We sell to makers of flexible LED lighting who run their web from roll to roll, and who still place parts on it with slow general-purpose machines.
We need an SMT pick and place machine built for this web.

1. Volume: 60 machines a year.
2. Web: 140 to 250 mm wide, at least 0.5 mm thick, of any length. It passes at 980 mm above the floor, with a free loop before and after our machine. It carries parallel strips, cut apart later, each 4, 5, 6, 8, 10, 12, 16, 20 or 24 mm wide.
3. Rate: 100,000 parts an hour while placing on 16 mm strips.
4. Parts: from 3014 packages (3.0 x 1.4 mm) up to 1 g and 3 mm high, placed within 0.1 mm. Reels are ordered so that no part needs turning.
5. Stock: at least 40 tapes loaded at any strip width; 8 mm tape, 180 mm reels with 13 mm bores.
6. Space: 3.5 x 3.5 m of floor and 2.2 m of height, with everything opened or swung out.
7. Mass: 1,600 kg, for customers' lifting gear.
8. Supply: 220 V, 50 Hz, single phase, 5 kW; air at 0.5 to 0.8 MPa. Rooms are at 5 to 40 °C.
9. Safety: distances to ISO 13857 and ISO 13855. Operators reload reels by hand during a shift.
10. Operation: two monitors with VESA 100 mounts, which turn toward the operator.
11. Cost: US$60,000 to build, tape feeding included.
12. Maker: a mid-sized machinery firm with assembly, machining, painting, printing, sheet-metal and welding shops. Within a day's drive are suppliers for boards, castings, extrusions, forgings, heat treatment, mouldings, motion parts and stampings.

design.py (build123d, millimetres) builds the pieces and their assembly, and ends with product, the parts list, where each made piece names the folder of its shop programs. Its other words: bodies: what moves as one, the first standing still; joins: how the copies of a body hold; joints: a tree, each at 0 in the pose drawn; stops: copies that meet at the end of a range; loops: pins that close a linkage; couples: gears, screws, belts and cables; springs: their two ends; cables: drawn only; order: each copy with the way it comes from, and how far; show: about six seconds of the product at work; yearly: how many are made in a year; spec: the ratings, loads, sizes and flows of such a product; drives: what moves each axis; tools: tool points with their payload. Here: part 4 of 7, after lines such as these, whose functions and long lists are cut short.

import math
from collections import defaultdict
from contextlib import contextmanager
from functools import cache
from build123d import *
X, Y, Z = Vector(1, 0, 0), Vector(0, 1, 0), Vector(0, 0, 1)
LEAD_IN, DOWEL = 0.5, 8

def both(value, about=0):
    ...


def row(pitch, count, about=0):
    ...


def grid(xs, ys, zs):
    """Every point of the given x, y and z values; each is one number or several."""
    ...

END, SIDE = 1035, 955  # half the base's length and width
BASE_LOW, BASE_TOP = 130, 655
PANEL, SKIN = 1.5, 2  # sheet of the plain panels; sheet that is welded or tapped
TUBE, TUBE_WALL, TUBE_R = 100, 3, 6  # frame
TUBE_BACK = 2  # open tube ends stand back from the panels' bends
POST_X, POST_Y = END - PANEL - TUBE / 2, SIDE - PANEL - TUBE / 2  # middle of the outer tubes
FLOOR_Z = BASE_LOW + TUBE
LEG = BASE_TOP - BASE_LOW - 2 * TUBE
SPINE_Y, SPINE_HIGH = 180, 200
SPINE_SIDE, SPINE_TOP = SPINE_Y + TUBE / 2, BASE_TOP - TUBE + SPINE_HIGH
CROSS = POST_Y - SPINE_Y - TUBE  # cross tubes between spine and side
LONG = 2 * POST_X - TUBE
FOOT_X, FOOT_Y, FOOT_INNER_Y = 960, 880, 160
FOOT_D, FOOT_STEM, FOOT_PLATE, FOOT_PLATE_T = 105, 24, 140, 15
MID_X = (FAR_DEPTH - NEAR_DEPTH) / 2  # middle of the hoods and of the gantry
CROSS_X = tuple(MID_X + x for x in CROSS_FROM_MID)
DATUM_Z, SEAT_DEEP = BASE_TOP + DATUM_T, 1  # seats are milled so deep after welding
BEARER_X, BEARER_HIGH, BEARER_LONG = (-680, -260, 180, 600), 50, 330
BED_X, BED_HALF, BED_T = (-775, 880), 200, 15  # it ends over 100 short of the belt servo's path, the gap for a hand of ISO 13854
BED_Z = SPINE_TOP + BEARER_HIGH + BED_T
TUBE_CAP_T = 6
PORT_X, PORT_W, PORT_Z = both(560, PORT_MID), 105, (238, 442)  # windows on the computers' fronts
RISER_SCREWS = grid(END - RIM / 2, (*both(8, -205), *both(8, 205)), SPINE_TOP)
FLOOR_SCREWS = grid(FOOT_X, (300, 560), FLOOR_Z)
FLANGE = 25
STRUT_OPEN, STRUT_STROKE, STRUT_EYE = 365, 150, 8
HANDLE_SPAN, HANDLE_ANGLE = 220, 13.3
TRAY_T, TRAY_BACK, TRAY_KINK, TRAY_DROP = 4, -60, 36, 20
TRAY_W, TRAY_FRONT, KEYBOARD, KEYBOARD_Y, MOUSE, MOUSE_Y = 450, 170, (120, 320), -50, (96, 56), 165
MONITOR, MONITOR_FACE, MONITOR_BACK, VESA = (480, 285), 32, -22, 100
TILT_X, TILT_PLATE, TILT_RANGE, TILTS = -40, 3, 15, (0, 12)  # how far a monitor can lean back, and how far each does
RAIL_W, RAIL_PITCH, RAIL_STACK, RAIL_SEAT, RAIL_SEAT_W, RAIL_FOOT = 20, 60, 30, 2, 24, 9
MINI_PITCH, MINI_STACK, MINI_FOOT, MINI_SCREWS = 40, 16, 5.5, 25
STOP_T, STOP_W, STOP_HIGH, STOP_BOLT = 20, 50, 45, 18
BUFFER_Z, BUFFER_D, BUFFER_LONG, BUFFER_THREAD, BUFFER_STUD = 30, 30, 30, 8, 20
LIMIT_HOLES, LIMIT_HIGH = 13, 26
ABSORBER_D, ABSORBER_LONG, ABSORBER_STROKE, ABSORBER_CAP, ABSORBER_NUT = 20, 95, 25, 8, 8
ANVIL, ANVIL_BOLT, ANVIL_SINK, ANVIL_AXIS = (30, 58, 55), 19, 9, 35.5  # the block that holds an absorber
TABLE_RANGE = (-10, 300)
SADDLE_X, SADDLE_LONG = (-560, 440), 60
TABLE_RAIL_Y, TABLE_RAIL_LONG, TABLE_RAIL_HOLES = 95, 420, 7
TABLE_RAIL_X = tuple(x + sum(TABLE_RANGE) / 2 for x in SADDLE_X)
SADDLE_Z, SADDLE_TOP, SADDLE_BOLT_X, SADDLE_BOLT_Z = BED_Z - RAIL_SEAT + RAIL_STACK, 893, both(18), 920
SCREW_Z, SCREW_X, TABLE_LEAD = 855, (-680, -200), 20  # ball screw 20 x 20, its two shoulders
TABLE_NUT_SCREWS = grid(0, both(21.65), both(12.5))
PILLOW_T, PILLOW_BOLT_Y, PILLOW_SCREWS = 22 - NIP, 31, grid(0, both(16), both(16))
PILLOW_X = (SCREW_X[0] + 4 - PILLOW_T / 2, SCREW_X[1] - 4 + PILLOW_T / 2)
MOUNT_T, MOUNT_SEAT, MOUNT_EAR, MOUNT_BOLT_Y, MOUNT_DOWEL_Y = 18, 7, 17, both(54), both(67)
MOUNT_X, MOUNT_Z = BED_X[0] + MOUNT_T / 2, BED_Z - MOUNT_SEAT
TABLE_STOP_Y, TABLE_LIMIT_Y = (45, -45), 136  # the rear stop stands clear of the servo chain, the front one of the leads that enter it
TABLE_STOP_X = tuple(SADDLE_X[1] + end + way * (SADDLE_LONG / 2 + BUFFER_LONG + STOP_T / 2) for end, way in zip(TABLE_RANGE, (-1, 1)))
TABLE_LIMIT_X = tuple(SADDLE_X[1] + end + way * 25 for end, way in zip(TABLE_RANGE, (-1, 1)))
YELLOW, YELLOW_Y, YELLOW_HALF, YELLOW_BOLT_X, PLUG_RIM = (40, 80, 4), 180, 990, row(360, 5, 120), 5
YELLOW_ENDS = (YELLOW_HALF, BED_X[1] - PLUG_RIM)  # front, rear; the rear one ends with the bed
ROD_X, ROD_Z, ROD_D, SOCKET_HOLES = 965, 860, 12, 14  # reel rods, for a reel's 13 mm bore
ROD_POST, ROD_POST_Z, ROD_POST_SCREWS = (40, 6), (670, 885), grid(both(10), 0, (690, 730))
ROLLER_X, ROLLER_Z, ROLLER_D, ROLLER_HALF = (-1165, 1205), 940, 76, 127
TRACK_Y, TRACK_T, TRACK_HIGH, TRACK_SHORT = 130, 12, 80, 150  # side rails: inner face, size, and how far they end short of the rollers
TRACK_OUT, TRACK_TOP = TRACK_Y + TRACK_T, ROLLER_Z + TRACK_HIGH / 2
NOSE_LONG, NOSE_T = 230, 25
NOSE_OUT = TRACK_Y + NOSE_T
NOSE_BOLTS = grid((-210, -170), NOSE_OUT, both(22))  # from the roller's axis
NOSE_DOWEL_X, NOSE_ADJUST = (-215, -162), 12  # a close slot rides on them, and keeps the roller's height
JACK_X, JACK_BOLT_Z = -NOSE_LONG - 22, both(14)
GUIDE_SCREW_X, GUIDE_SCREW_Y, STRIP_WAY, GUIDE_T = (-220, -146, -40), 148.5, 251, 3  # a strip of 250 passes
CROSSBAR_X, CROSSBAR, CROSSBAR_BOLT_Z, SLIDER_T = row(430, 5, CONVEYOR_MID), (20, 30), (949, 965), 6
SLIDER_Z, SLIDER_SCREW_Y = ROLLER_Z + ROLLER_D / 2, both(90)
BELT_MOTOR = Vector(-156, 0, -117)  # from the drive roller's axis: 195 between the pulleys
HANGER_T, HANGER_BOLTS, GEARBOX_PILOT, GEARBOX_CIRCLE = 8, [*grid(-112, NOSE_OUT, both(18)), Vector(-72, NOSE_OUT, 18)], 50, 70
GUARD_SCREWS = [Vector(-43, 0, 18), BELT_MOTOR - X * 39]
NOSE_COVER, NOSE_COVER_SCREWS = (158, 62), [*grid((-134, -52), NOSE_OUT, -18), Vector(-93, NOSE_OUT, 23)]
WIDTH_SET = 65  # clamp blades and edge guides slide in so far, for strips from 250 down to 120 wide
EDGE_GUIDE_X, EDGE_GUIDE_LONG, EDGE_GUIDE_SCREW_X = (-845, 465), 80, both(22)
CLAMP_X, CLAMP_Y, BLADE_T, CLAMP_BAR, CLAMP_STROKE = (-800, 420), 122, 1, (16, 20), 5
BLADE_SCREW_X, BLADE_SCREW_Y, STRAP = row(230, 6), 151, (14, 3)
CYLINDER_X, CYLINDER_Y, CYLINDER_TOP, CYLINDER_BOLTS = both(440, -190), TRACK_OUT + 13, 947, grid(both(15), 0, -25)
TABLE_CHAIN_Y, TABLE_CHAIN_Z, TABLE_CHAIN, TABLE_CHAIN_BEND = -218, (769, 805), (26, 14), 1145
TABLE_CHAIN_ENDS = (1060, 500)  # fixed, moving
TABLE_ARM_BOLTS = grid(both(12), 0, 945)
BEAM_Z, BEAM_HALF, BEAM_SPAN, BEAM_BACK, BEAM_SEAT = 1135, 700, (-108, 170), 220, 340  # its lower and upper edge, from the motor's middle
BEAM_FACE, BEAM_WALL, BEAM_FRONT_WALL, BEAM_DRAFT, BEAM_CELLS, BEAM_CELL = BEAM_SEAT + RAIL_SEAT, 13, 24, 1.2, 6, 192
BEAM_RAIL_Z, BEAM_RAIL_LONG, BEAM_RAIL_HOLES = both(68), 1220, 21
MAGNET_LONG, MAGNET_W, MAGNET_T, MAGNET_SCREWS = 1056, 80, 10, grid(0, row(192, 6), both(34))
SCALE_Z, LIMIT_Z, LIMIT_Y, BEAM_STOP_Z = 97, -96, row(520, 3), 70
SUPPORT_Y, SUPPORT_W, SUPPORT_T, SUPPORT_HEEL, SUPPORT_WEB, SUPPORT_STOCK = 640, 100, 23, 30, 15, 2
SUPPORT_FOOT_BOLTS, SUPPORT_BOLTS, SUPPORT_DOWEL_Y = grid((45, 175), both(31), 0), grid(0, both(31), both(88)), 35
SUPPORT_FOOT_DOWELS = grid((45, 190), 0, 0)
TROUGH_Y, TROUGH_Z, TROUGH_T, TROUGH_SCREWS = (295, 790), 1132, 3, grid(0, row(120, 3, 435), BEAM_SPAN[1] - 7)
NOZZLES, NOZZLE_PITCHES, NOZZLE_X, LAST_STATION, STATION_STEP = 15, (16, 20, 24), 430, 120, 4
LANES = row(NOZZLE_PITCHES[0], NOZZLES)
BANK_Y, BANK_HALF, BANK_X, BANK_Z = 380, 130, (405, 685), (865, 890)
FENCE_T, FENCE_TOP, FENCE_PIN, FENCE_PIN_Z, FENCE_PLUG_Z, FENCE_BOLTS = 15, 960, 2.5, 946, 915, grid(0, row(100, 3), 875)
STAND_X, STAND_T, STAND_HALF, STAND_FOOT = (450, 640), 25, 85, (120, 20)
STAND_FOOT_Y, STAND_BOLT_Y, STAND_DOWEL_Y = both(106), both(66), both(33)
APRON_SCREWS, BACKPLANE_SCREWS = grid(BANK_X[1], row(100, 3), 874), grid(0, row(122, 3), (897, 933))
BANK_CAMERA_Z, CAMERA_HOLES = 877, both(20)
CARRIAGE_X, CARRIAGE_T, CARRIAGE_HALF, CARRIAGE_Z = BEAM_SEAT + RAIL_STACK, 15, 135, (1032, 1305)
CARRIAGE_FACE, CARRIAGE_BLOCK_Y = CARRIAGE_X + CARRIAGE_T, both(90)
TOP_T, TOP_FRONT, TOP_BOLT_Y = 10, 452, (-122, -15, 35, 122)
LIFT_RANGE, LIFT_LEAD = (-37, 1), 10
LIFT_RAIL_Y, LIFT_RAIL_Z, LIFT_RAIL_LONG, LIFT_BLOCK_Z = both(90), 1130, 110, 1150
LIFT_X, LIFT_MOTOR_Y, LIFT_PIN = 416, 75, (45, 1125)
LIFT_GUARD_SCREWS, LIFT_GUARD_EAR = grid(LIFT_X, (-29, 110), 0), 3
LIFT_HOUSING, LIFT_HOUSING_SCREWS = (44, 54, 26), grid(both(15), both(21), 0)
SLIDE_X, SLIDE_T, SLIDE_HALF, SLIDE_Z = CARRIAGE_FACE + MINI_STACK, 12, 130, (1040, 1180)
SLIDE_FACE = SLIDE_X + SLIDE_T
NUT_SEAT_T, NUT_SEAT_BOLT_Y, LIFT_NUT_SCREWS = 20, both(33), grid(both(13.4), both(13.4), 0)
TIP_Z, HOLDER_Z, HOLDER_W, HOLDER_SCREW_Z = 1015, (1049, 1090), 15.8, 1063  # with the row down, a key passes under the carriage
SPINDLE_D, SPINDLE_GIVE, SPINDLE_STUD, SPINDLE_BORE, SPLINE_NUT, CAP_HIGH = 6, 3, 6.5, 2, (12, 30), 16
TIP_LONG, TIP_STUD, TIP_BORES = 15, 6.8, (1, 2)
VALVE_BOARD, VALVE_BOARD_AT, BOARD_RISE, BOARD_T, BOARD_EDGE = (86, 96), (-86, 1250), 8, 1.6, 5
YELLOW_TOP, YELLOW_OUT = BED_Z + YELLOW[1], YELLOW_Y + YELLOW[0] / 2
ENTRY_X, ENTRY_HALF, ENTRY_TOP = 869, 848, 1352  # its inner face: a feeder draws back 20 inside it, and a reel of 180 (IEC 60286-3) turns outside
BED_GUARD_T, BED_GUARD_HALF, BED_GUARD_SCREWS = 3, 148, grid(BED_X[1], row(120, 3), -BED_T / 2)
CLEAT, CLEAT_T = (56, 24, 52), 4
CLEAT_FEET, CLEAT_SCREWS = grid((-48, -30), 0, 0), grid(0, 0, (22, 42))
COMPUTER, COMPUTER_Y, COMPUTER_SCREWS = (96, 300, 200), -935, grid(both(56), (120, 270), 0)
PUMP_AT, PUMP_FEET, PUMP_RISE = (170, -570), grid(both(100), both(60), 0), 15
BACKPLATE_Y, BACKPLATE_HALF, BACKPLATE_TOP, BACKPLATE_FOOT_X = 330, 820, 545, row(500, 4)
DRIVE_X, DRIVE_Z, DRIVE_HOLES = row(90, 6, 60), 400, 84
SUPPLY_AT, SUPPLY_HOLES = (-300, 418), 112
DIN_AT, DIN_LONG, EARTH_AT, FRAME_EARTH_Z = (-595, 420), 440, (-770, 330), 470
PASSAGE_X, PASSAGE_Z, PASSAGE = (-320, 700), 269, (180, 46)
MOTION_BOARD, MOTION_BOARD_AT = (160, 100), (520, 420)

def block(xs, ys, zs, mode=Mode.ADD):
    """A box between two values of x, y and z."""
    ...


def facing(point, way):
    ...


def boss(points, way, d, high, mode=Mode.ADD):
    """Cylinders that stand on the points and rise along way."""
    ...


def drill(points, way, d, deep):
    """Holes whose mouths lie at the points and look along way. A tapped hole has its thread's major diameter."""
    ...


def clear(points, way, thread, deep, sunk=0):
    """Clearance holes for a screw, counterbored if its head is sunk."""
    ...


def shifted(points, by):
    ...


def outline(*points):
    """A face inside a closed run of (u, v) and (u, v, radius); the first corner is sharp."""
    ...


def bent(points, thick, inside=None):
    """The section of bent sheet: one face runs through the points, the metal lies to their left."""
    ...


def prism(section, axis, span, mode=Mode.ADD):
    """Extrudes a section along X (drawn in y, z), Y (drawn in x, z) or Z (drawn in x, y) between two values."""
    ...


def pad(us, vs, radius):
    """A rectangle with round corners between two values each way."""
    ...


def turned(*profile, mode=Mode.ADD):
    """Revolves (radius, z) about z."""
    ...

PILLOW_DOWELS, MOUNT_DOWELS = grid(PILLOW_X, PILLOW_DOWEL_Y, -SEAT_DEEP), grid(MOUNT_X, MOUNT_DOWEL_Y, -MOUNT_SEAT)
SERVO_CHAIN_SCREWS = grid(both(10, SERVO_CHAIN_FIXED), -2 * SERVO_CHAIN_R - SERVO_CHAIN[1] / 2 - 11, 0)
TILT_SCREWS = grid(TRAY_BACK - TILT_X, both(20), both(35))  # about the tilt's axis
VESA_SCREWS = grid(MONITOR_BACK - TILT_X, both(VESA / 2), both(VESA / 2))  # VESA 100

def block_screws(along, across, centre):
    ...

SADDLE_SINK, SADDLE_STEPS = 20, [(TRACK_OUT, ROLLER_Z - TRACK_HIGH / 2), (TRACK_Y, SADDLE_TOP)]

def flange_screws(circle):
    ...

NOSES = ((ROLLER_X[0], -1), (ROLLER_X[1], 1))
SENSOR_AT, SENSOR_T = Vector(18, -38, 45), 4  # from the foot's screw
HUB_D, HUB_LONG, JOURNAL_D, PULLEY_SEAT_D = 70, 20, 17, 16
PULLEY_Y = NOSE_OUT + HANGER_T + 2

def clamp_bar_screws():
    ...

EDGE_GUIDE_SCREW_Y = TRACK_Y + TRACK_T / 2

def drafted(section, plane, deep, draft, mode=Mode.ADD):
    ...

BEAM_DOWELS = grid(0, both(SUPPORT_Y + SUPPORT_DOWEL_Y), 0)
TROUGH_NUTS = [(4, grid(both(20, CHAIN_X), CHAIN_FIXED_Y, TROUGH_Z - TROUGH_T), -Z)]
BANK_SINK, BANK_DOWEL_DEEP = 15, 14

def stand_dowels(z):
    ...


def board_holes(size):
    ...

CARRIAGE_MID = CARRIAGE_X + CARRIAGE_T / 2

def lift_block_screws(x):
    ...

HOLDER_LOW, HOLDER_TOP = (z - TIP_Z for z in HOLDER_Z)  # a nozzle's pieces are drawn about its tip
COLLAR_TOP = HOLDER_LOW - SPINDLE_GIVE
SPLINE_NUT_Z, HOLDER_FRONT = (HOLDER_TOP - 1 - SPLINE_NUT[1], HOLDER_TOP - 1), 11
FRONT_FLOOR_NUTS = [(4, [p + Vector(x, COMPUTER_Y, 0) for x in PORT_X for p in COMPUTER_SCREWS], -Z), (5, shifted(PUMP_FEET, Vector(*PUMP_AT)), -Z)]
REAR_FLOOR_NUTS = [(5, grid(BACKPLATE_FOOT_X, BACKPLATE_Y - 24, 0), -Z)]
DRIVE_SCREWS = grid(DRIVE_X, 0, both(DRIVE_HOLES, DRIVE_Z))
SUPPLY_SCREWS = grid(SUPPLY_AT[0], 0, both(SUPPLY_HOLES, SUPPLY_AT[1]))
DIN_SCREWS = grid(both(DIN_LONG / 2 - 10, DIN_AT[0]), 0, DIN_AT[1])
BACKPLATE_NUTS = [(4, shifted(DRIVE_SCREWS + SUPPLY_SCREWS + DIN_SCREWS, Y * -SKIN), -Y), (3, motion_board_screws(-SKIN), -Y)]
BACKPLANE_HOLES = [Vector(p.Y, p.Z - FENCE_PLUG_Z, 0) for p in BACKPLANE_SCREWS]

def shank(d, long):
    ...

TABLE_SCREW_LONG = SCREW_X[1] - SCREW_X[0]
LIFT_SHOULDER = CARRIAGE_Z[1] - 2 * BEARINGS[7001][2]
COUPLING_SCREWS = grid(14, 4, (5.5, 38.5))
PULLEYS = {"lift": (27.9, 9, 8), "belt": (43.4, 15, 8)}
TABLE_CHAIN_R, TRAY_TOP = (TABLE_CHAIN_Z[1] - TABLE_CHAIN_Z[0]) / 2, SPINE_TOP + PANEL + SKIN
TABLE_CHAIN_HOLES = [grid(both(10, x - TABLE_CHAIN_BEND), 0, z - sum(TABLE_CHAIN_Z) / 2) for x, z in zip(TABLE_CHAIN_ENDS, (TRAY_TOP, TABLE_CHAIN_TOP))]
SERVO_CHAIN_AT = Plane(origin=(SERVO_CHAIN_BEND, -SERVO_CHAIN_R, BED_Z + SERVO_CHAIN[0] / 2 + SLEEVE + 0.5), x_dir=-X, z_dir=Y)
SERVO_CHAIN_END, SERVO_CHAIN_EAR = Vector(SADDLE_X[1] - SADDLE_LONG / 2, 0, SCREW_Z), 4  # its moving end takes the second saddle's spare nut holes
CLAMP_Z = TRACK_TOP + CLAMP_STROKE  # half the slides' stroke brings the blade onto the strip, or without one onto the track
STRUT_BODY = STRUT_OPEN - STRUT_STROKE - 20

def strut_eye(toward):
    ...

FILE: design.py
@cache
def make_strut_tube():
    with BuildPart() as tube:
        strut_eye(1)
        boss([(15, 0, 0)], X, 15, STRUT_BODY - 15)
        drill([(STRUT_BODY, 0, 0)], X, 6.1, 12)
        drill([(STRUT_BODY - 12, 0, 0)], X, 13, STRUT_STROKE + 8)
    return tube.part


@cache
def make_strut_rod():
    reach = STRUT_OPEN - STRUT_BODY + 12
    with BuildPart() as rod:
        strut_eye(-1)
        boss([(-15, 0, 0)], -X, 6, reach - 15)
        boss([(-reach, 0, 0)], -X, 12.9, 8)  # piston
    return rod.part


@cache
def make_hood_handle():
    """Stands on z = 0."""
    half = HANDLE_SPAN / 2
    with BuildPart() as handle:
        prism(bent([(half + 9, 0), (half + 9, 46, 26), (-half - 9, 46, 26), (-half - 9, 0)], 18), "Y", both(11))
        fillet([e for e in handle.edges() if abs(abs(e.center().Y) - 11) < 0.01 and e.center().Z > 1], 5)
        drill(grid(both(half), 0, 0), -Z, 6, 14)
    return handle.part


LEVER_STUD = 100  # it draws the pivot pin, and with it the arm, down on the washer


@cache
def make_clamping_lever():
    with BuildPart() as lever:
        turned(*shank(10, LEVER_STUD), (5, 0), (10, 0), (10, 8), (12, 10), (12, 28, 4), (0, 28))
        prism(outline((0, 14), (62, 26, 3), (62, 35, 3), (0, 26)), "Y", both(6))
    return lever.part


@cache
def make_tilt_leaf(moving):
    """About its axis, which runs along y. The monitor's plate meets the ears' lower edges when it is upright, and their upper edges when it leans furthest.."""
    back, face = TRAY_BACK - TILT_X, MONITOR_BACK - TILT_X
    reach, half, high = face - TILT_PLATE, 27, 45
    with BuildPart() as leaf:
        if moving:
            prism(pad(both(VESA / 2 + 8), both(VESA / 2 + 8), 6), "X", (reach, face))
            prism(outline((face, 10), (-10, 10, 9), (-10, -10, 9), (face, -10)), "Y", both(half - 0.1))
            drill([(0, half, 0)], Y, 8.1, 2 * half)
            clear(VESA_SCREWS, X, 4, TILT_PLATE)
        else:
            top, knee = Vector(reach, high).rotate(Axis.Z, TILT_RANGE), reach * math.tan(math.radians(TILT_RANGE / 2))
            block((back, back + 5), both(half), both(high))
            for side in (-1, 1):
                prism(outline((back, -high), (reach, -high), (reach, knee, 60), (top.X, top.Y), (back, top.Y)), "Y", (side * half, side * (half + TILT_PLATE)))
            boss([(0, -half, 0)], Y, 8, 2 * half)
            drill(TILT_SCREWS, -X, 4, 5)
    return leaf.part


BEZEL = (15, 17, 24)  # sides, top, bottom
SCREEN_X = MONITOR_FACE - TILT_X


def screen_pane(mode):
    gap = 1.2 if mode == Mode.ADD else 0
    wide, high = (side / 2 - gap for side in MONITOR)
    block((SCREEN_X - 3, SCREEN_X - gap), both(wide - BEZEL[0]), (BEZEL[2] - high, high - BEZEL[1]), mode)


@cache
def make_monitor():
    """About the tilt's axis; it looks to +x."""
    wide, high = MONITOR
    with BuildPart() as case:
        prism(pad(both(wide / 2), both(high / 2), 10), "X", (SCREEN_X - 18, SCREEN_X))
        drafted(pad(both(wide / 2 - 67), both(high / 2 - 34), 50), Plane(origin=(SCREEN_X - 18, 0, 0), x_dir=Y, z_dir=-X), MONITOR_FACE - 18 - MONITOR_BACK, 35)
        screen_pane(Mode.SUBTRACT)
        drill(VESA_SCREWS, -X, 4, 10)
    return case.part


@cache
def make_screen():
    with BuildPart() as screen:
        screen_pane(Mode.ADD)
    return screen.part


@cache
def make_keyboard():
    deep, wide = KEYBOARD
    with BuildPart() as keyboard:
        prism(pad(both(deep / 2), both(wide / 2), 6), "Z", (0, 11))
        with Locations((-8, 0, 11)):
            with GridLocations(18, 18, 5, 17):
                Box(14, 14, 7)
        block((39, 53), (-70, 34), (0, 14.5))
    return keyboard.part


@cache
def make_mouse():
    long, wide = (side / 2 for side in MOUSE)
    with BuildPart() as mouse:
        prism(outline((-long, 0), (long, 0), (long, 34, 28), (-long, 20, 16)), "Y", both(wide))
        prism(pad(both(long), both(wide), 24), "Z", (0, 40), Mode.INTERSECT)
    return mouse.part


# ======== Bought units in the cabinet

@cache
def make_computer():
    """Its front lies on y = 0."""
    wide, deep, high = COMPUTER
    with BuildPart() as computer:
        prism(pad(both(wide / 2), (0, high), 3), "Y", (0, deep))
        block(both(wide / 2 + 16), (100, deep - 10), (0, 2))
        block(both(wide / 2 - 6), (0, 2), (high - 34, high - 14), Mode.SUBTRACT)  # drive bay
        clear(COMPUTER_SCREWS, -Z, 4, 2)
    return computer.part


@cache
def make_pump():
    with BuildPart() as pump:
        block(both(115), both(72), (0, 5))
        block(both(70), both(40), (0, 40))
        boss([(-130, 0, 80)], X, 110, 260)
        for x in both(95):
            prism(pad(both(38, x), both(42), 10), "Z", (100, 175))  # cylinder heads
        boss([(-95, 0, 160)], X, 16, 190)
        boss([(95, 42, 158)], Y, 16, 18)
        clear(PUMP_FEET, -Z, 5, 5)
    return pump.part


def wall_unit(wide, high, deep, holes):
    """A case on the backplate, y = 0, with a lug above and below."""
    block(both(wide / 2), (0, deep), both(high / 2))
    block(both(wide / 2), (0, 2), both(holes + 6))
    clear(grid(0, 0, both(holes)), -Y, 4, 2)


@cache
def make_servo_drive():
    with BuildPart() as drive:
        wall_unit(56, 150, 165, DRIVE_HOLES)
        with Locations(*grid(row(6, 3, -16), 70, 0)):  # heat sink
            Box(3, 110, 150, mode=Mode.SUBTRACT)
        for z, high in ((-42, 44), (8, 24), (44, 22)):  # power, encoder and bus plugs
            block((0, 18), (165, 181), both(high / 2, z))
    return drive.part


@cache
def make_power_supply():
    with BuildPart() as supply:
        wall_unit(115, 205, 32, SUPPLY_HOLES)
        block(both(45), (14, 32), (-103, -88), Mode.SUBTRACT)
        drill([(0, 32, 45)], Y, 58, 2)
    return supply.part


@cache
def make_din_rail():
    """IEC 60715, 35 x 7.5."""
    with BuildPart() as rail:
        half = [(0, 13.5), (6.5, 13.5), (6.5, 17.5), (7.5, 17.5), (7.5, 12.5), (1, 12.5)]
        prism(outline(*half, *[(u, -v) for u, v in reversed(half)]), "X", both(DIN_LONG / 2))
        clear(grid(both(DIN_LONG / 2 - 10), 0, 0), -Y, 4, 1)
    return rail.part


@cache
def make_rail_unit(wide, high, deep):
    """Clips over the rail's two lips."""
    with BuildPart() as unit:
        block(both(wide / 2), (4.5, deep - 18), both(high / 2))
        block(both(wide / 2), (7.5, deep), both(22))
        block(both(wide / 2), (6.5, 7.5), both(17.5), Mode.SUBTRACT)
        block(both(wide / 2), (4.5, 6.5), both(16.9), Mode.SUBTRACT)
    return unit.part


# ======== Where each copy stands, in the order of assembly

places, bodies, groups, order = defaultdict(list), defaultdict(list), defaultdict(int), []
joins, joints, stops, loops, couples, springs, drives, tools = ([] for _ in range(8))
now = {"at": Location(), "body": "frame", "steps": order}
HALF_TURN, QUARTER_TURN = Rot(0, 0, 180), Rot(0, 0, 90)
BOTH_WAYS = (Location(), HALF_TURN)


def spot(point):
    return [round(v, 3) for v in (now["at"] * Pos(Vector(point))).position]


def heading(way):
    return [round(a - b, 5) for a, b in zip((now["at"] * Pos(way)).position, now["at"].position)]


def seat(point, x, z):
    return Plane(origin=point, x_dir=x, z_dir=z).location


@contextmanager
def within(at=Location(), body=None):
    before = dict(now)
    now.update(at=now["at"] * at, body=body or now["body"])
    yield
    now.update(before)


def move(way, travel):
    """How a step comes in: straight from one way, or along several moves, given from its place outward."""
    if isinstance(way, str):
        return {"in_place": way}
    return {"path": [heading(leg) for leg in way]} if isinstance(way, list) else {"from": heading(way), "travel": travel}


@contextmanager
def bench(name, way=Z, travel=300):
    """What is built aside and fitted as one."""
    groups[name] += 1
    outer, step, name = now["steps"], move(way, travel), f"{name} {groups[name]}"
    now["steps"] = []
    yield
    outer += [{"group": name, "steps": now["steps"]}, {"put": ["@" + name], **step}]
    now["steps"] = outer


def put(piece, where=Location(), way=Z, travel=120, body=None, with_last=False):
    """Fits one copy, or several that don't touch; gives their names."""
    names = []
    for at in where if isinstance(where, list) else [where]:
        places[piece].append(now["at"] * at)
        names.append(f"{piece}-{len(places[piece])}")
    bodies[body or now["body"]] += names
    if with_last:
        now["steps"][-1]["put"] += names
    else:
        now["steps"].append({"put": list(names), **move(way, travel)})
    return names if isinstance(where, list) else names[0]


def screw(kind, d, long, points, way, body=None, then=()):
    """then: the further moves by which a screw deep inside is reached. Screws on the heads and the table go in with medium thread-locker."""
    return put(f"{kind} screw M{d}x{long}", [facing(p, way) for p in points], [way * (long + 4), *then] if then else way, long + 4, body)


def join(how, one, *others):
    joins.extend([one, other, how] for other in others)


def dowels(host, long, points, way, deep):
    """Pressed so deep into the host at the points; they stand out along way."""
    names = put(f"Dowel {DOWEL}x{long}", [facing(Vector(p) - way * deep, way) for p in points], way, long)
    join("press", host, *names)
    return names


def datum_dowels(points):
    dowels(f"Datum plate-{1 + (spot(points[0])[1] < 0)}", 24, points, Z, 12)


def nutted(piece, at, way, travel, nuts, earth=None):
    """A sheet that comes with its self-clinching nuts and its earth stud."""
    with bench("sheet", way, travel), within(at):
        sheet = put(piece)
        for d, points, out in nuts:
            join("press", sheet, *put(f"Clinch nut M{d}", [facing(p, out) for p in points], out, 10))
        if earth:
            with within(earth):
                join("press", sheet, put("Earth stud", way=-Z, travel=20))
                put("Nut M5", Pos(0, 0, SKIN), travel=20)  # on the lead's ring terminal and a toothed washer
    return sheet


def joint(name, kind, at, axis, span=None, on=None, **more):
    joints.append({"name": name, "type": kind, "on": on or now["body"], "moves": name, "at": spot(at), "axis": heading(axis), **({"range": list(span)} if span else {}), **more})


def stop(name, at, *between):
    stops.append({"joint": name, "at": at, "between": list(between)})


def bearing(number, at, way, turns):
    outer = put(f"Bearing {number} outer ring", at, way, 40)
    return outer, put(f"Bearing {number} inner ring", at, body=turns, with_last=True)


def servo(kind, at, way, turns):
    case = put(f"{kind.title()} servo", at, way, 60)
    return case, put(f"{kind.title()} servo shaft", at, body=turns, with_last=True)


def pulley(kind, bore, at, turns):
    with within(at, turns):
        wheel = put(f"{kind.title()} pulley {bore}", way=Z, travel=40)
        screw("Set", 4, 5, [(0, bore / 2 + 5, PULLEYS[kind][2] / 2)], Y)
    return wheel


def board(piece, at, holes):
    with within(at):
        put("Standoff", [Pos(p) for p in holes], Z, 12)
        name = put(piece, Pos(0, 0, BOARD_RISE), Z, 30)
        screw("Button", 3, 6, shifted(holes, Z * (BOARD_RISE + BOARD_T)), Z)
    return name


def buffered_stop(at):
    with within(at):
        with bench("stop", Z, 60):
            put("Stop block")
            name = put("Buffer", facing((STOP_T / 2, 0, BUFFER_Z), X), X, 20)
        screw("Cap", 6, 50, grid(0, both(STOP_BOLT), STOP_HIGH - 7), Z)
    return name


def absorber(at):
    """Gives its rod."""
    face = Vector(ANVIL[0] / 2, 0, ANVIL_AXIS)
    with within(at):
        with bench("absorber", Z, 70):
            put("Absorber block")
            nose = facing(face + X * (ABSORBER_NUT + 1), X)
            put("Absorber", nose, X, ABSORBER_LONG)
            rod = put("Absorber rod", nose, with_last=True)
            put("Absorber nut", facing(face, X), X, 50)
            put("Absorber nut", facing(face - X * ANVIL[0], -X), -X, 70)
        screw("Cap", 8, 60, grid(0, both(ANVIL_BOLT), ANVIL[2] - ANVIL_SINK), Z)
    return rod


def limit_sensor(at, piece="Limit sensor"):
    with within(at):
        put(piece, travel=30)
        screw("Cap", 3, 10, grid(both(LIMIT_HOLES), 0, 4), Z)


def camera(at, long=12):
    with within(at):
        put("Camera", way=Y, travel=40)
        screw("Cap", 4, long, grid(CAMERA_HOLES, 4, 0), Y)


def fit_frame():
    """Each member is welded to all that it butts against."""
    members = []

    def member(piece, at, size, way=Z):
        ends = [(at * Pos(Vector(size) * half)).position for half in (-0.5, 0.5)]
        box = [sorted(pair) for pair in zip(*ends)]
        name = put(piece, at, way, 150)
        for other, there in members:
            laps = sorted(min(a[1], b[1]) - max(a[0], b[0]) for a, b in zip(box, there))
            if abs(laps[0]) < 0.01 and laps[1] > 2 * TUBE_R:
                join("weld", name, other)  # MIG fillets
        members.append((name, box))
        return name

    def tube(piece, at, long, high=TUBE):
        return member(piece, at, (long, TUBE, high))

    low, top, leg, cross = BASE_LOW + TUBE / 2, BASE_TOP - TUBE / 2, FLOOR_Z + LEG / 2, SPINE_SIDE + CROSS / 2
    for turn in BOTH_WAYS:
        end_tube = tube("Bottom end tube", turn * Pos(POST_X, 0, low) * QUARTER_TURN, 2 * (POST_Y - TUBE_BACK) + TUBE)
        with within(turn):
            join("weld", end_tube, *[put("Tube cap", Pos(POST_X, side * (SIDE - PANEL - TUBE_CAP_T / 2), low), Y * side, 20) for side in (-1, 1)])
    for turn in BOTH_WAYS:
        for y in (SPINE_Y, POST_Y):
            tube("Bottom long tube", turn * Pos(0, y, low), LONG)
        tube("Cross tube", turn * Pos(0, cross, low) * QUARTER_TURN, CROSS)
    tube("Tie tube", Pos(0, 0, low) * QUARTER_TURN, 2 * SPINE_Y - TUBE)
    for x, y in FEET:
        member("Foot plate", Pos(x, y, BASE_LOW), (FOOT_PLATE, FOOT_PLATE, 0), -Z)
    for turn in BOTH_WAYS:
        for side in (-1, 1):
            tube("Corner leg", turn * seat((side * POST_X, POST_Y, leg), Z, Y), LEG)
            tube("Door leg", turn * seat((POST_X, side * SPINE_Y, leg), Z, X), LEG)
        for y in (SPINE_Y, POST_Y):
            tube("Leg", turn * seat((0, y, leg), Z, Y), LEG)
    for side, piece in ((-1, "Front top tube"), (1, "Rear top tube")):
        tube("Spine", Pos(0, side * SPINE_Y, SPINE_TOP - SPINE_HIGH / 2), 2 * (POST_X - TUBE_BACK) + TUBE, SPINE_HIGH)
        tube(piece, Pos(0, side * POST_Y, top), 2 * (POST_X - TUBE_BACK) + TUBE)
    for x in both(POST_X):
        tube("Tie tube", Pos(x, 0, top) * QUARTER_TURN, 2 * SPINE_Y - TUBE)
    for turn in BOTH_WAYS:
        for x in both(POST_X):
            tube("Top end tube", turn * Pos(x, cross, top) * QUARTER_TURN, CROSS)
    bearers = [[tube("Cross tube", Pos(x, side * cross, top) * QUARTER_TURN, CROSS) for x in CROSS_X] for side in (1, -1)]
    for module, under in zip(MODULES, bearers):
        join("weld", put("Datum plate", module * Pos(0, 0, DATUM_Z)), *under)  # stitched, and through its plug holes
    under = [tube("Bed bearer", Pos(x, 0, SPINE_TOP + BEARER_HIGH / 2) * QUARTER_TURN, BEARER_LONG, BEARER_HIGH) for x in BEARER_X]
    join("weld", put("Table bed", Pos(0, 0, BED_Z)), *under)
    for x, y in FEET:
        with bench("foot", -Z, 60):
            put("Levelling foot", Pos(x, y, 0))
            put("Nut M24", facing((x, y, BASE_LOW - FOOT_PLATE_T), -Z), Z, 70)


FEET = [(x, y) for x in both(FOOT_X) for y in (*both(FOOT_Y), *both(FOOT_INNER_Y))] + [(0, y) for y in both(FOOT_Y)]
MODULES = [Pos(MID_X, 0, 0) * turn for turn in BOTH_WAYS]
RAIL_UNITS = {"Mains terminals": (-180, 40, 56, 50), "Auxiliary breaker": (-140, 36, 82, 72), "Drive breaker": (-102, 36, 82, 72), "Contactor": (-58, 46, 78, 88), "Safety relay": (-10, 45, 100, 112),
              "Control terminals": (56, 80, 56, 50), "Valve terminal": (150, 100, 70, 60)}  # place on the rail, width, height, depth
FRAME_EARTH = Vector(0, POST_Y - TUBE / 2, FRAME_EARTH_Z)


def fit_cabinet():
    floor = FLOOR_Z + SKIN
    screw("Button", 5, 10, [FRAME_EARTH], -Y)
    for side, piece, nuts in ((-1, "Front floor", FRONT_FLOOR_NUTS), (1, "Rear floor", REAR_FLOOR_NUTS)):
        nutted(piece, Pos(0, 0, FLOOR_Z), [Z * (FLANGE + 5), X * 2 * END], 0, nuts)
        screw("Button", 5, 10, [(end * p.X, side * p.Y, floor) for p in FLOOR_SCREWS for end in (-1, 1)], Z)
    for x in PORT_X:
        with within(Pos(x, COMPUTER_Y, floor)):
            put("Computer", way=-Y, travel=350)
            screw("Button", 4, 8, shifted(COMPUTER_SCREWS, Z * 2), Z)
    with within(Pos(*PUMP_AT, floor)):
        put("Pump mount", [Pos(p) for p in PUMP_FEET], travel=15)
        put("Vacuum pump", Pos(0, 0, PUMP_RISE), [Z * 10, X * 40, -Y * 550])
        screw("Cap", 5, 10, shifted(PUMP_FEET, Z * (PUMP_RISE + 5)), Z)
    with within(Pos(0, BACKPLATE_Y, 0)):
        with bench("backplate", [Z * 5, X * 2 * END]):
            nutted("Backplate", Location(), Z, 100, BACKPLATE_NUTS, facing((EARTH_AT[0], -SKIN, EARTH_AT[1]), Y))
            put("Passage edging", [seat((x, 0, PASSAGE_Z), X, Y) for x in PASSAGE_X], Y, 15)
            put("Servo drive", [Pos(x, 0, DRIVE_Z) for x in DRIVE_X], Y)
            put("Power supply", Pos(SUPPLY_AT[0], 0, SUPPLY_AT[1]), Y)
            screw("Button", 4, 8, shifted(DRIVE_SCREWS + SUPPLY_SCREWS, Y * 2), Y)
            rail = put("Mounting rail", Pos(DIN_AT[0], 0, DIN_AT[1]), Y)
            for piece, (x, *_) in reversed(RAIL_UNITS.items()):
                join("clamp", rail, put(piece, Pos(DIN_AT[0] + x, 0, DIN_AT[1]), -X, DIN_LONG))
            screw("Button", 4, 6, shifted(DIN_SCREWS, Y), Y)
            board("Motion board", seat((MOTION_BOARD_AT[0], 0, MOTION_BOARD_AT[1]), -X, Y), board_holes(MOTION_BOARD))
        screw("Button", 5, 8, grid(BACKPLATE_FOOT_X, -24, floor + SKIN), Z)


def fit_cleat(at):
    with within(at):
        put("Guard cleat", travel=100)
        screw("Button", 4, 10, shifted(CLEAT_FEET, Z * CLEAT_T), Z)

def fit_table():
    rail_z, axis = BED_Z - RAIL_SEAT, Vector(0, 0, SCREW_Z)
    for x, saddle in zip(TABLE_RAIL_X, SADDLE_X):
        for y in both(TABLE_RAIL_Y):
            put("Table rail", Pos(x, y, rail_z))
            screw("Cap", 5, 20, grid(row(RAIL_PITCH, TABLE_RAIL_HOLES, x), y, rail_z + RAIL_FOOT), Z)
            put("Table block", Pos(saddle, y, rail_z), -X, 110, "table")
    for x in TABLE_LIMIT_X:
        limit_sensor(Pos(x, TABLE_LIMIT_Y, BED_Z))
    dowels("Table bed-1", 16, shifted(PILLOW_DOWELS + MOUNT_DOWELS, Z * BED_Z), Z, 8)
    flange = axis + X * (SADDLE_X[0] - SADDLE_LONG / 2)
    with bench("ball screw"):
        shaft = put("Table ball screw", facing(axis + X * SCREW_X[0], X), body="table screw")
        nut = put("Table ball nut", seat(flange, Z, -X), body="table", with_last=True)
        put("Saddle", Pos(SADDLE_X[0], 0, 0), X, TABLE_SCREW_LONG, "table")
        screw("Cap", 5, 20, shifted(TABLE_NUT_SCREWS, flange - X * 10), -X, "table")
        for x, shoulder, way, turn in zip(PILLOW_X, SCREW_X, (-X, X), BOTH_WAYS):
            put("Pillow", Pos(axis + X * x) * turn, way, 80)
            for k, number in enumerate((7002, 7002) if way.X < 0 else (6002,)):
                join("press", shaft, bearing(number, facing(axis + X * shoulder + way * 9 * k, way), way, "table screw")[1])
        join("snap", shaft, put("Circlip", facing(axis + X * (SCREW_X[1] + 9.05), X), X, 10, "table screw"))
        face = axis + X * (SCREW_X[0] - 18)
        put("Lock nut M15", facing(face, -X), -X, 50, "table screw")
        put("Pillow cap", Pos(face), -X, 50)
        screw("Cap", 4, 12, shifted(PILLOW_SCREWS, face - X * 4), -X)
        hubs = seat(axis + X * (SCREW_X[0] - 33), -Y, -X)
        coupling = put("Coupling", hubs, -X, 40, "table screw")
        with bench("table servo", -X, 60):
            put("Motor mount", Pos(axis + X * MOUNT_X))
            motor = servo("table", seat(axis + X * BED_X[0], Y, X), -X, "table screw")
            screw("Cap", 6, 16, [axis + Vector(BED_X[0] + 8, p.X, p.Y) for p in flange_screws(90)], X)
    screw("Cap", 6, 60, grid(PILLOW_X, both(PILLOW_BOLT_Y), SCREW_Z + 15), Z)
    driven = put("Saddle", Pos(SADDLE_X[1], 0, 0), body="table")
    screw("Cap", 5, 30, [p for x in SADDLE_X for y in both(TABLE_RAIL_Y) for p in block_screws(X, Y, Vector(x, y, SADDLE_TOP - SADDLE_SINK))], Z, "table")
    screw("Cap", 6, 25, grid(MOUNT_X, MOUNT_BOLT_Y, MOUNT_Z + MOUNT_EAR), Z)
    with within(hubs, "table screw"):
        screw("Cap", 4, 12, COUPLING_SCREWS, Y)
    join("clamp", coupling, shaft, motor[1])
    put("Servo chain", SERVO_CHAIN_AT.location)
    put("Servo chain run", SERVO_CHAIN_AT.location, body="table", with_last=True)
    screw("Button", 4, 12, shifted(SERVO_CHAIN_SCREWS, Z * (BED_Z + SERVO_CHAIN_EAR)), Z)
    screw("Button", 5, 16, shifted(TABLE_NUT_SCREWS, SERVO_CHAIN_END - X * SERVO_CHAIN_EAR), -X, "table")
    buffers = [buffered_stop(Pos(x, y, BED_Z) * turn) for x, y, turn in zip(TABLE_STOP_X, TABLE_STOP_Y, BOTH_WAYS)]
    for piece, y, end in zip(("Yellow beam", "Rear yellow beam"), both(YELLOW_Y), YELLOW_ENDS):
        with within(Pos(0, y, BED_Z + YELLOW[1] / 2)):
            with bench("yellow beam"):
                join("press", put(piece), put("Tube plug", Pos(end, 0, 0), X, 20), put("Tube plug", HALF_TURN * Pos(YELLOW_HALF, 0, 0), -X, 20))
            put("Cap screw M8x16", [Pos(x, 0, YELLOW[2] - YELLOW[1] / 2) for x in YELLOW_BOLT_X], Z, 110)
        fit_cleat(Pos(-ENTRY_X, y, YELLOW_TOP) * HALF_TURN)
    put("Bed guard", way=[X * 20, Z * 400])
    screw("Button", 5, 12, shifted(BED_GUARD_SCREWS, Vector(BED_GUARD_T, 0, BED_Z)), X)
    with within(Pos(ROD_X, SPINE_SIDE, 0)):
        put("Rod post", way=Y, travel=30)
        screw("Button", 5, 12, shifted(ROD_POST_SCREWS, Y * ROD_POST[1]), Y)
    joint("table", "slide", flange, X, TABLE_RANGE)
    joint("table screw", "hinge", axis + X * SCREW_X[0], X)
    for end, buffer in zip(TABLE_RANGE, buffers):
        stop("table", end, driven, buffer)
    couples.append({"follows": "table screw", "drive": "table", "ratio": -360 / TABLE_LEAD, "between": [shaft, nut], "unit": True})
    drives.append({"joint": "table", "by": list(motor), "rated": 675, "peak": 2000, "speed": 800})


def nose_place(x, way, side):
    """The plate is turned over for the other side."""
    return seat((x, 0, ROLLER_Z), X * way, Z * way * side)


def fit_nose(x, way, side, turns, track):
    """Gives its bearing's inner ring."""
    with within(nose_place(x, way, side)):
        dowels(track, 16, grid(NOSE_DOWEL_X, TRACK_OUT, 0), Y, 10)
        with bench("nose", Y, 70):
            nose = put("Nose")
            outer, inner = bearing(6003, facing((0, TRACK_Y, 0), Y), -Y, turns)
            join("press", nose, outer)
        screw("Cap", 6, 25, NOSE_BOLTS, Y)
        put("Jack block", Pos(JACK_X, TRACK_OUT, 0), Y, 30)
        screw("Cap", 5, 25, grid(JACK_X, TRACK_OUT + 14, JACK_BOLT_Z), Y)
        screw("Set", 6, 40, [(-NOSE_LONG - 40, TRACK_OUT + 7, 0)], -X)
        put("Nut M6", seat((JACK_X - 8, TRACK_OUT + 7, 0), Z, -X), -X, 20)
    return inner


def width_setting(name, plate, heads):
    """The plate slides toward the belt's middle, and thumb screws clamp it."""
    screws = put("Thumb screw", [Pos(p) for p in heads], travel=16)
    joint(name, "slide", (heads[0] + heads[-1]) / 2, -Y, (0, WIDTH_SET), holds_by=[screws[0], plate])
    for end in (0, WIDTH_SET):
        stop(name, end, plate, screws[0])


def fit_conveyor():
    rollers, drums, stubs, rings = ("idler roller", "belt"), [], [], []
    drive = Vector(ROLLER_X[1], 0, ROLLER_Z)
    with within(body="table"):
        with bench("conveyor", Z, 200):
            tracks = [put("Track", Pos(0, TRACK_Y + TRACK_T / 2, ROLLER_Z))]
            put("Crossbar", [Pos(x, 0, SLIDER_Z - SLIDER_T) for x in CROSSBAR_X], -Y)
            screw("Button", 5, 20, grid(CROSSBAR_X, TRACK_OUT, CROSSBAR_BOLT_Z), Y)
            put("Slider bed", Pos(0, 0, SLIDER_Z))
            screw("Countersunk", 5, 16, grid(CROSSBAR_X, SLIDER_SCREW_Y, SLIDER_Z), Z)
            for (x, way), turns in zip(NOSES, rollers):
                ring = fit_nose(x, way, 1, turns, tracks[0])
                with within(Pos(x, 0, ROLLER_Z), turns), bench("roller", -Y, 100):
                    drums.append(put("Roller drum", facing((0, 0, 0), Y)))
                    ends = [put("Drive stub" if way > 0 else "Idler stub", seat((0, 0, 0), X, Y), Y, 30), put("Idler stub", seat((0, 0, 0), X, -Y), -Y, 30)]
                join("press", drums[-1], *ends)
                join("press", ends[0], ring)
                stubs.append(ends)
            band = put("Conveyor belt", seat((ROLLER_X[0], 0, ROLLER_Z), X, Y), -Y, 300)
            tracks.append(put("Track", Pos(0, -TRACK_Y - TRACK_T / 2, ROLLER_Z), -Y))
            screw("Button", 5, 20, grid(CROSSBAR_X, -TRACK_OUT, CROSSBAR_BOLT_Z), -Y)
            for (x, way), turns, ends in zip(NOSES, rollers, stubs):
                join("press", ends[1], fit_nose(x, way, -1, turns, tracks[1]))
            put("Table chain arm", Pos(TABLE_CHAIN_ENDS[1], 0, 0), -Y, 30)
            screw("Button", 5, 12, shifted(TABLE_ARM_BOLTS, Vector(TABLE_CHAIN_ENDS[1], -TRACK_OUT - SKIN, 0)), -Y)
            for x, way in NOSES:
                for side in (-1, 1):
                    if min(way, side) < 0:  # the fourth nose carries the motor
                        with within(nose_place(x, way, side)):
                            put("Nose cover", way=Y, travel=20)
                            screw("Button", 4, 10, shifted(NOSE_COVER_SCREWS, Y * SKIN), Y)
                    put("Sensor guide strip" if side > 0 else "Guide strip", seat((x, 0, TRACK_TOP + GUIDE_T / 2), X * way, Z * way * side))
                    holes = grid([x + way * u for u in GUIDE_SCREW_X], side * GUIDE_SCREW_Y, TRACK_TOP + GUIDE_T)
                    if side > 0:
                        with within(Pos(holes[1])):
                            put("Sensor bracket")
                            screw("Button", 4, 16, [(0, 0, SENSOR_T)], Z)
                            put("Strip sensor", seat(SENSOR_AT, -Y, -X), -X, 20)
                            screw("Cap", 3, 14, grid(SENSOR_AT.X - 11, both(10, SENSOR_AT.Y), SENSOR_AT.Z), -X)
                    screw("Button", 4, 10, holes[::2], Z)
            with within(Pos(drive)):
                face, slant = Y * (NOSE_OUT + HANGER_T), BELT_MOTOR.normalized()
                with bench("belt servo", Y, 260):
                    put("Motor hanger", Pos(0, NOSE_OUT, 0))
                    motor = servo("belt", seat(BELT_MOTOR + Y * NOSE_OUT, -X, Y), -Y, "belt servo")
                    screw("Countersunk", 6, 16, [BELT_MOTOR + face + Vector(p.X, 0, p.Y) for p in flange_screws(GEARBOX_CIRCLE)], Y)
                screw("Button", 6, 20, shifted(HANGER_BOLTS, Y * HANGER_T), Y)
                join("press", stubs[1][0], put("Key", seat((0, 0, 0), X, Y) * Pos(PULLEY_SEAT_D / 2 - 3, 0, PULLEY_Y + 13), X, 10, "belt"))
                wheels = [pulley("belt", 16, seat(BELT_MOTOR + Y * PULLEY_Y, -X, Y), "belt servo"), pulley("belt", 16, seat(Y * PULLEY_Y, X, Y), "belt")]
                timing = put("Roller timing belt", seat(Y * (PULLEY_Y + 17), slant, Y), "wound")  # slipped over the wheels with the motor slid in
                put("Belt guard", Pos(face), Y, 60)
                screw("Button", 4, 10, shifted(GUARD_SCREWS, face + Y * 4), Y)
                joint("belt", "hinge", (0, 0, 0), Y)
                joint("belt servo", "hinge", BELT_MOTOR, Y)
            joint("idler roller", "hinge", (ROLLER_X[0], 0, ROLLER_Z), Y)
            for turn, side, track in zip(BOTH_WAYS, ("far", "near"), tracks):
                for x, end in zip(EDGE_GUIDE_X, ("entry", "exit")):
                    with within(Pos(x, 0, TRACK_TOP) * turn):
                        name = f"{side} {end} guide"
                        width_setting(name, put("Edge guide", travel=20, body=name), grid(EDGE_GUIDE_SCREW_X, EDGE_GUIDE_SCREW_Y, GUIDE_T))
                name = f"{side} clamp"
                with within(Pos(sum(CLAMP_X) / 2, 0, 0) * turn):
                    tops, units = grid([x - sum(CLAMP_X) / 2 for x in CYLINDER_X], CYLINDER_Y, CYLINDER_TOP), []
                    for top in tops:
                        units.append([put("Clamp cylinder", Pos(top), Y, 30), put("Clamp cylinder rod", Pos(top), body=name, with_last=True)])
                        screw("Cap", 5, 30, shifted(CYLINDER_BOLTS, top + Y * 7), Y)
                    with within(Pos(0, 0, CLAMP_Z), name):
                        put("Clamp bar")
                        screw("Countersunk", 4, 25, clamp_bar_screws(), Z)
                        blade = put("Clamp blade", travel=20, body=f"{side} blade")
                        put("Clamp strap", Pos(0, BLADE_SCREW_Y, BLADE_T), travel=20)
                        width_setting(f"{side} blade", blade, grid(BLADE_SCREW_X, BLADE_SCREW_Y, BLADE_T + STRAP[1]))
                    joint(name, "slide", tops[0], Z, (-CLAMP_STROKE, 0))
                    stop(name, 0, *reversed(units[0]))
                    stop(name, -CLAMP_STROKE, blade, track)
                    drives.append({"joint": name, "by": units[0], "rated": 235, "peak": 280, "speed": 50})
        for side in (-1, 1):
            screw("Cap", 6, 25, grid([x + dx for x in SADDLE_X for dx in SADDLE_BOLT_X], side * (TRACK_OUT + 14), SADDLE_BOLT_Z), Y * side)
    couples.append({"follows": "belt servo", "drive": "belt", "between": wheels, "belt": timing})
    couples.append({"follows": "idler roller", "drive": "belt", "between": drums, "belt": band})
    drives.append({"joint": "belt", "by": list(motor), "rated": 11, "peak": 15, "speed": 1500})  # the drive's current limit spares the toothed belt


def fit_table_chain():
    put("Table chain tray", Pos(0, 0, SPINE_TOP + PANEL), [Z * 4, -Y * 80])
    screw("Button", 5, 12, [(p.X, p.Y, TRAY_TOP) for p in RISER_SCREWS if p.Y < 0], Z)
    with within(Pos(TABLE_CHAIN_BEND, TABLE_CHAIN_Y, sum(TABLE_CHAIN_Z) / 2)):
        put("Table chain", way=X, travel=700)
        put("Table chain run", body="table", with_last=True)
        screw("Button", 4, 8, shifted(TABLE_CHAIN_HOLES[0], Z * -SKIN), -Z)
        screw("Button", 4, 8, shifted(TABLE_CHAIN_HOLES[1], Z * SKIN), Z, "table")


def fit_bank(looks_up):
    datum_dowels(shifted(stand_dowels(DATUM_Z), X * STAND_X[0]))
    stands = put("Bank stand", [Pos(x, 0, DATUM_Z) for x in STAND_X])
    screw("Cap", 8, 30, grid(STAND_X, STAND_FOOT_Y, DATUM_Z + STAND_FOOT[1]), Z)
    dowels(stands[0], 24, shifted(stand_dowels(BANK_Z[0]), X * STAND_X[0]), Z, 12)
    with bench("bank", [Z * 20, Y * 20, Z * 280] if looks_up else Z):
        bank = put("Bank")
        put("Fence", Pos(BANK_X[0], 0, 0), -X)
        screw("Cap", 6, 30, shifted(FENCE_BOLTS, X * (BANK_X[0] - FENCE_T)), -X)
        board("Backplane", seat((BANK_X[0] - FENCE_T, 0, FENCE_PLUG_Z), -Y, -X), BACKPLANE_HOLES)
        put("Apron", Pos(BANK_X[1], 0, 0), X)
        screw("Button", 4, 10, shifted(APRON_SCREWS, X * PANEL), X)
        if looks_up:
            camera(Pos(NOZZLE_X, -BANK_HALF, BANK_CAMERA_Z) * HALF_TURN)
    screw("Cap", 6, 25, grid(STAND_X, STAND_BOLT_Y, BANK_Z[1] - BANK_SINK), Z)
    return bank


def fit_beam():
    """Gives the magnet track."""
    for y in both(SUPPORT_Y):
        datum_dowels(shifted(SUPPORT_FOOT_DOWELS, Vector(0, y, DATUM_Z)))
        with within(Pos(0, y, DATUM_Z)), bench("support"):
            foot, post = put("Support foot"), put("Support post")
            join("weld", foot, post)
            join("weld", put("Support web", way=-X, travel=200), foot, post)
    screw("Cap", 10, 35, [p + Vector(0, y, DATUM_Z + SUPPORT_T) for y in both(SUPPORT_Y) for p in SUPPORT_FOOT_BOLTS], Z)
    with within(Pos(0, 0, BEAM_Z)):
        with bench("beam", [X * 20, Z * 400]):
            beam = put("Beam", Pos(BEAM_BACK, 0, 0))
            dowels(beam, 24, shifted(BEAM_DOWELS, X * BEAM_BACK), -X, 12)
            for z in BEAM_RAIL_Z:
                put("Beam rail", seat((BEAM_SEAT, 0, z), Y, X), X)
                screw("Cap", 5, 20, grid(BEAM_SEAT + RAIL_FOOT, row(RAIL_PITCH, BEAM_RAIL_HOLES), z), X)
            track = put("Magnet track", Pos(BEAM_SEAT - MAGNET_T, 0, 0), X)
            screw("Button", 5, 16, shifted(MAGNET_SCREWS, X * (BEAM_SEAT - 4)), X)
            join("glue", beam, put("Scale", Pos(BEAM_FACE, 0, SCALE_Z), X))
            for y in LIMIT_Y:
                limit_sensor(seat((BEAM_FACE, y, LIMIT_Z), Y, X))
        screw("Cap", 10, 45, [p + Vector(BEAM_BACK - SUPPORT_T, y, 0) for y in both(SUPPORT_Y) for p in SUPPORT_BOLTS], -X)
        nutted("Chain trough", Pos(0, 0, -BEAM_Z), [X * -5, Z * 300], 300, TROUGH_NUTS)
        screw("Button", 4, 12, shifted(TROUGH_SCREWS, X * (BEAM_BACK - TROUGH_T)), -X)
    return track


def fit_nozzle(name, lift):
    with bench("nozzle", X, 40):
        holder = put("Holder")
        put("Spindle", travel=60, body=name)
        put("Spline nut", with_last=True)
        screw("Set", 3, 5, [(HOLDER_FRONT, 0, sum(SPLINE_NUT_Z) / 2)], X)
        spring = put("Nozzle spring", Pos(0, 0, COLLAR_TOP), -Z, 25)
        with within(body=name):
            nose = put("Spindle nose", way=-Z, travel=15)  # its thread and the cap's are sealed and locked with anaerobic resin
            cap = put("Spindle cap", travel=15)
            put("Nozzle fitting", Pos(0, 0, HOLDER_TOP + CAP_HIGH), travel=10)
            put("O-ring", Pos(0, 0, TIP_LONG + 0.4), -Z, 10)
            put("Nozzle tip", way=-Z, travel=12)
    joint(name, "slide", Z * HOLDER_LOW, Z, (0, SPINDLE_GIVE))
    stop(name, 0, cap, holder)
    stop(name, SPINDLE_GIVE, nose, holder)
    springs.append({"copy": spring, "from": [name, spot(Z * COLLAR_TOP)], "to": [lift, spot(Z * SPLINE_NUT_Z[0])]})


def fit_lift(number, pin):
    lift, turns, rotor = f"lift {number}", f"lift screw {number}", f"lift servo {number}"
    for y in LIFT_RAIL_Y:
        put("Lift rail", seat((CARRIAGE_FACE, y, LIFT_RAIL_Z), Z, X), X, 40)
        screw("Cap", 3, 12, grid(CARRIAGE_FACE + MINI_FOOT, y, row(MINI_PITCH, 3, LIFT_RAIL_Z)), X)
        put("Lift block", seat((CARRIAGE_FACE, y, LIFT_BLOCK_Z), Z, X), -Z, 110, lift)
    with within(body=lift):
        with bench("nozzle row", X, 80):
            slide = put("Slide")
            for k, y in enumerate(LANES):
                with within(Pos(NOZZLE_X, y, TIP_Z)):
                    fit_nozzle(f"nozzle {number}.{k + 1}", lift)
            screw("Cap", 4, 18, grid(SLIDE_X, LANES, HOLDER_SCREW_Z), -X)
        screw("Cap", 3, 12, lift_block_screws(SLIDE_FACE - 4), X)
    top, flange = CARRIAGE_Z[1], SLIDE_Z[1] + NUT_SEAT_T
    with within(Pos(LIFT_X, 0, 0)):
        with bench("lift drive", Z, 220):
            shaft = put("Lift ball screw", Pos(0, 0, LIFT_SHOULDER), body=turns)
            nut = put("Lift ball nut", Pos(0, 0, flange), body=lift, with_last=True)
            put("Nut seat", Pos(0, 0, SLIDE_Z[1]), -Z, 110, lift)
            screw("Cap", 5, 25, shifted(LIFT_NUT_SCREWS, Z * (flange + 10)), Z, lift)
            put("Lift housing", Pos(0, 0, top), travel=70)
            for k in range(2):
                join("press", shaft, bearing(7001, Pos(0, 0, LIFT_SHOULDER + 8 * k), Z, turns)[1])
            put("Lock nut M12", Pos(0, 0, top), travel=40, body=turns)
            put("Top plate", Pos(-LIFT_X, 0, top), travel=50)
            screw("Cap", 4, 16, shifted(LIFT_HOUSING_SCREWS, Z * (top + TOP_T - 5)), Z)
            motor = servo("lift", Pos(0, LIFT_MOTOR_Y, top) * QUARTER_TURN, -Z, rotor)
            screw("Button", 5, 20, shifted(flange_screws(70), Vector(0, LIFT_MOTOR_Y, top + TOP_T)), Z)
            wheels = [pulley("lift", 14, Pos(0, LIFT_MOTOR_Y, top + TOP_T + 1) * QUARTER_TURN, rotor), pulley("lift", 10, Pos(0, 0, top + TOP_T + 1), turns)]
        screw("Cap", 5, 20, grid(CARRIAGE_MID - LIFT_X, TOP_BOLT_Y, top + TOP_T), Z)
        put("Cap screw M5x30", [Pos(SLIDE_X + SLIDE_T / 2 - LIFT_X, y, flange) for y in NUT_SEAT_BOLT_Y], Z, 160, lift)
        timing = put("Lift timing belt", Pos(0, 0, top + TOP_T + 15) * QUARTER_TURN, "wound")  # slipped over the wheels with the motor slid in
        with within(Pos(-LIFT_X, 0, top + TOP_T)):
            put("Lift guard", travel=40)
            screw("Button", 4, 10, shifted(LIFT_GUARD_SCREWS, Z * LIFT_GUARD_EAR), Z)
        joint(lift, "slide", Z * flange, Z, LIFT_RANGE)
        joint(turns, "hinge", Z * top, Z)
        joint(rotor, "hinge", (0, LIFT_MOTOR_Y, top), Z)
    for end in LIFT_RANGE:
        stop(lift, end, slide, pin)
    couples.append({"follows": turns, "drive": lift, "ratio": -360 / LIFT_LEAD, "between": [shaft, nut], "unit": True})
    couples.append({"follows": rotor, "drive": turns, "between": wheels, "belt": timing})
    drives.append({"joint": lift, "by": list(motor), "rated": 360, "peak": 1080, "speed": 500, "brake": True})
    tools.append({"on": slide, "at": spot((NOZZLE_X, 0, TIP_Z)), "payload_kg": 0.015})
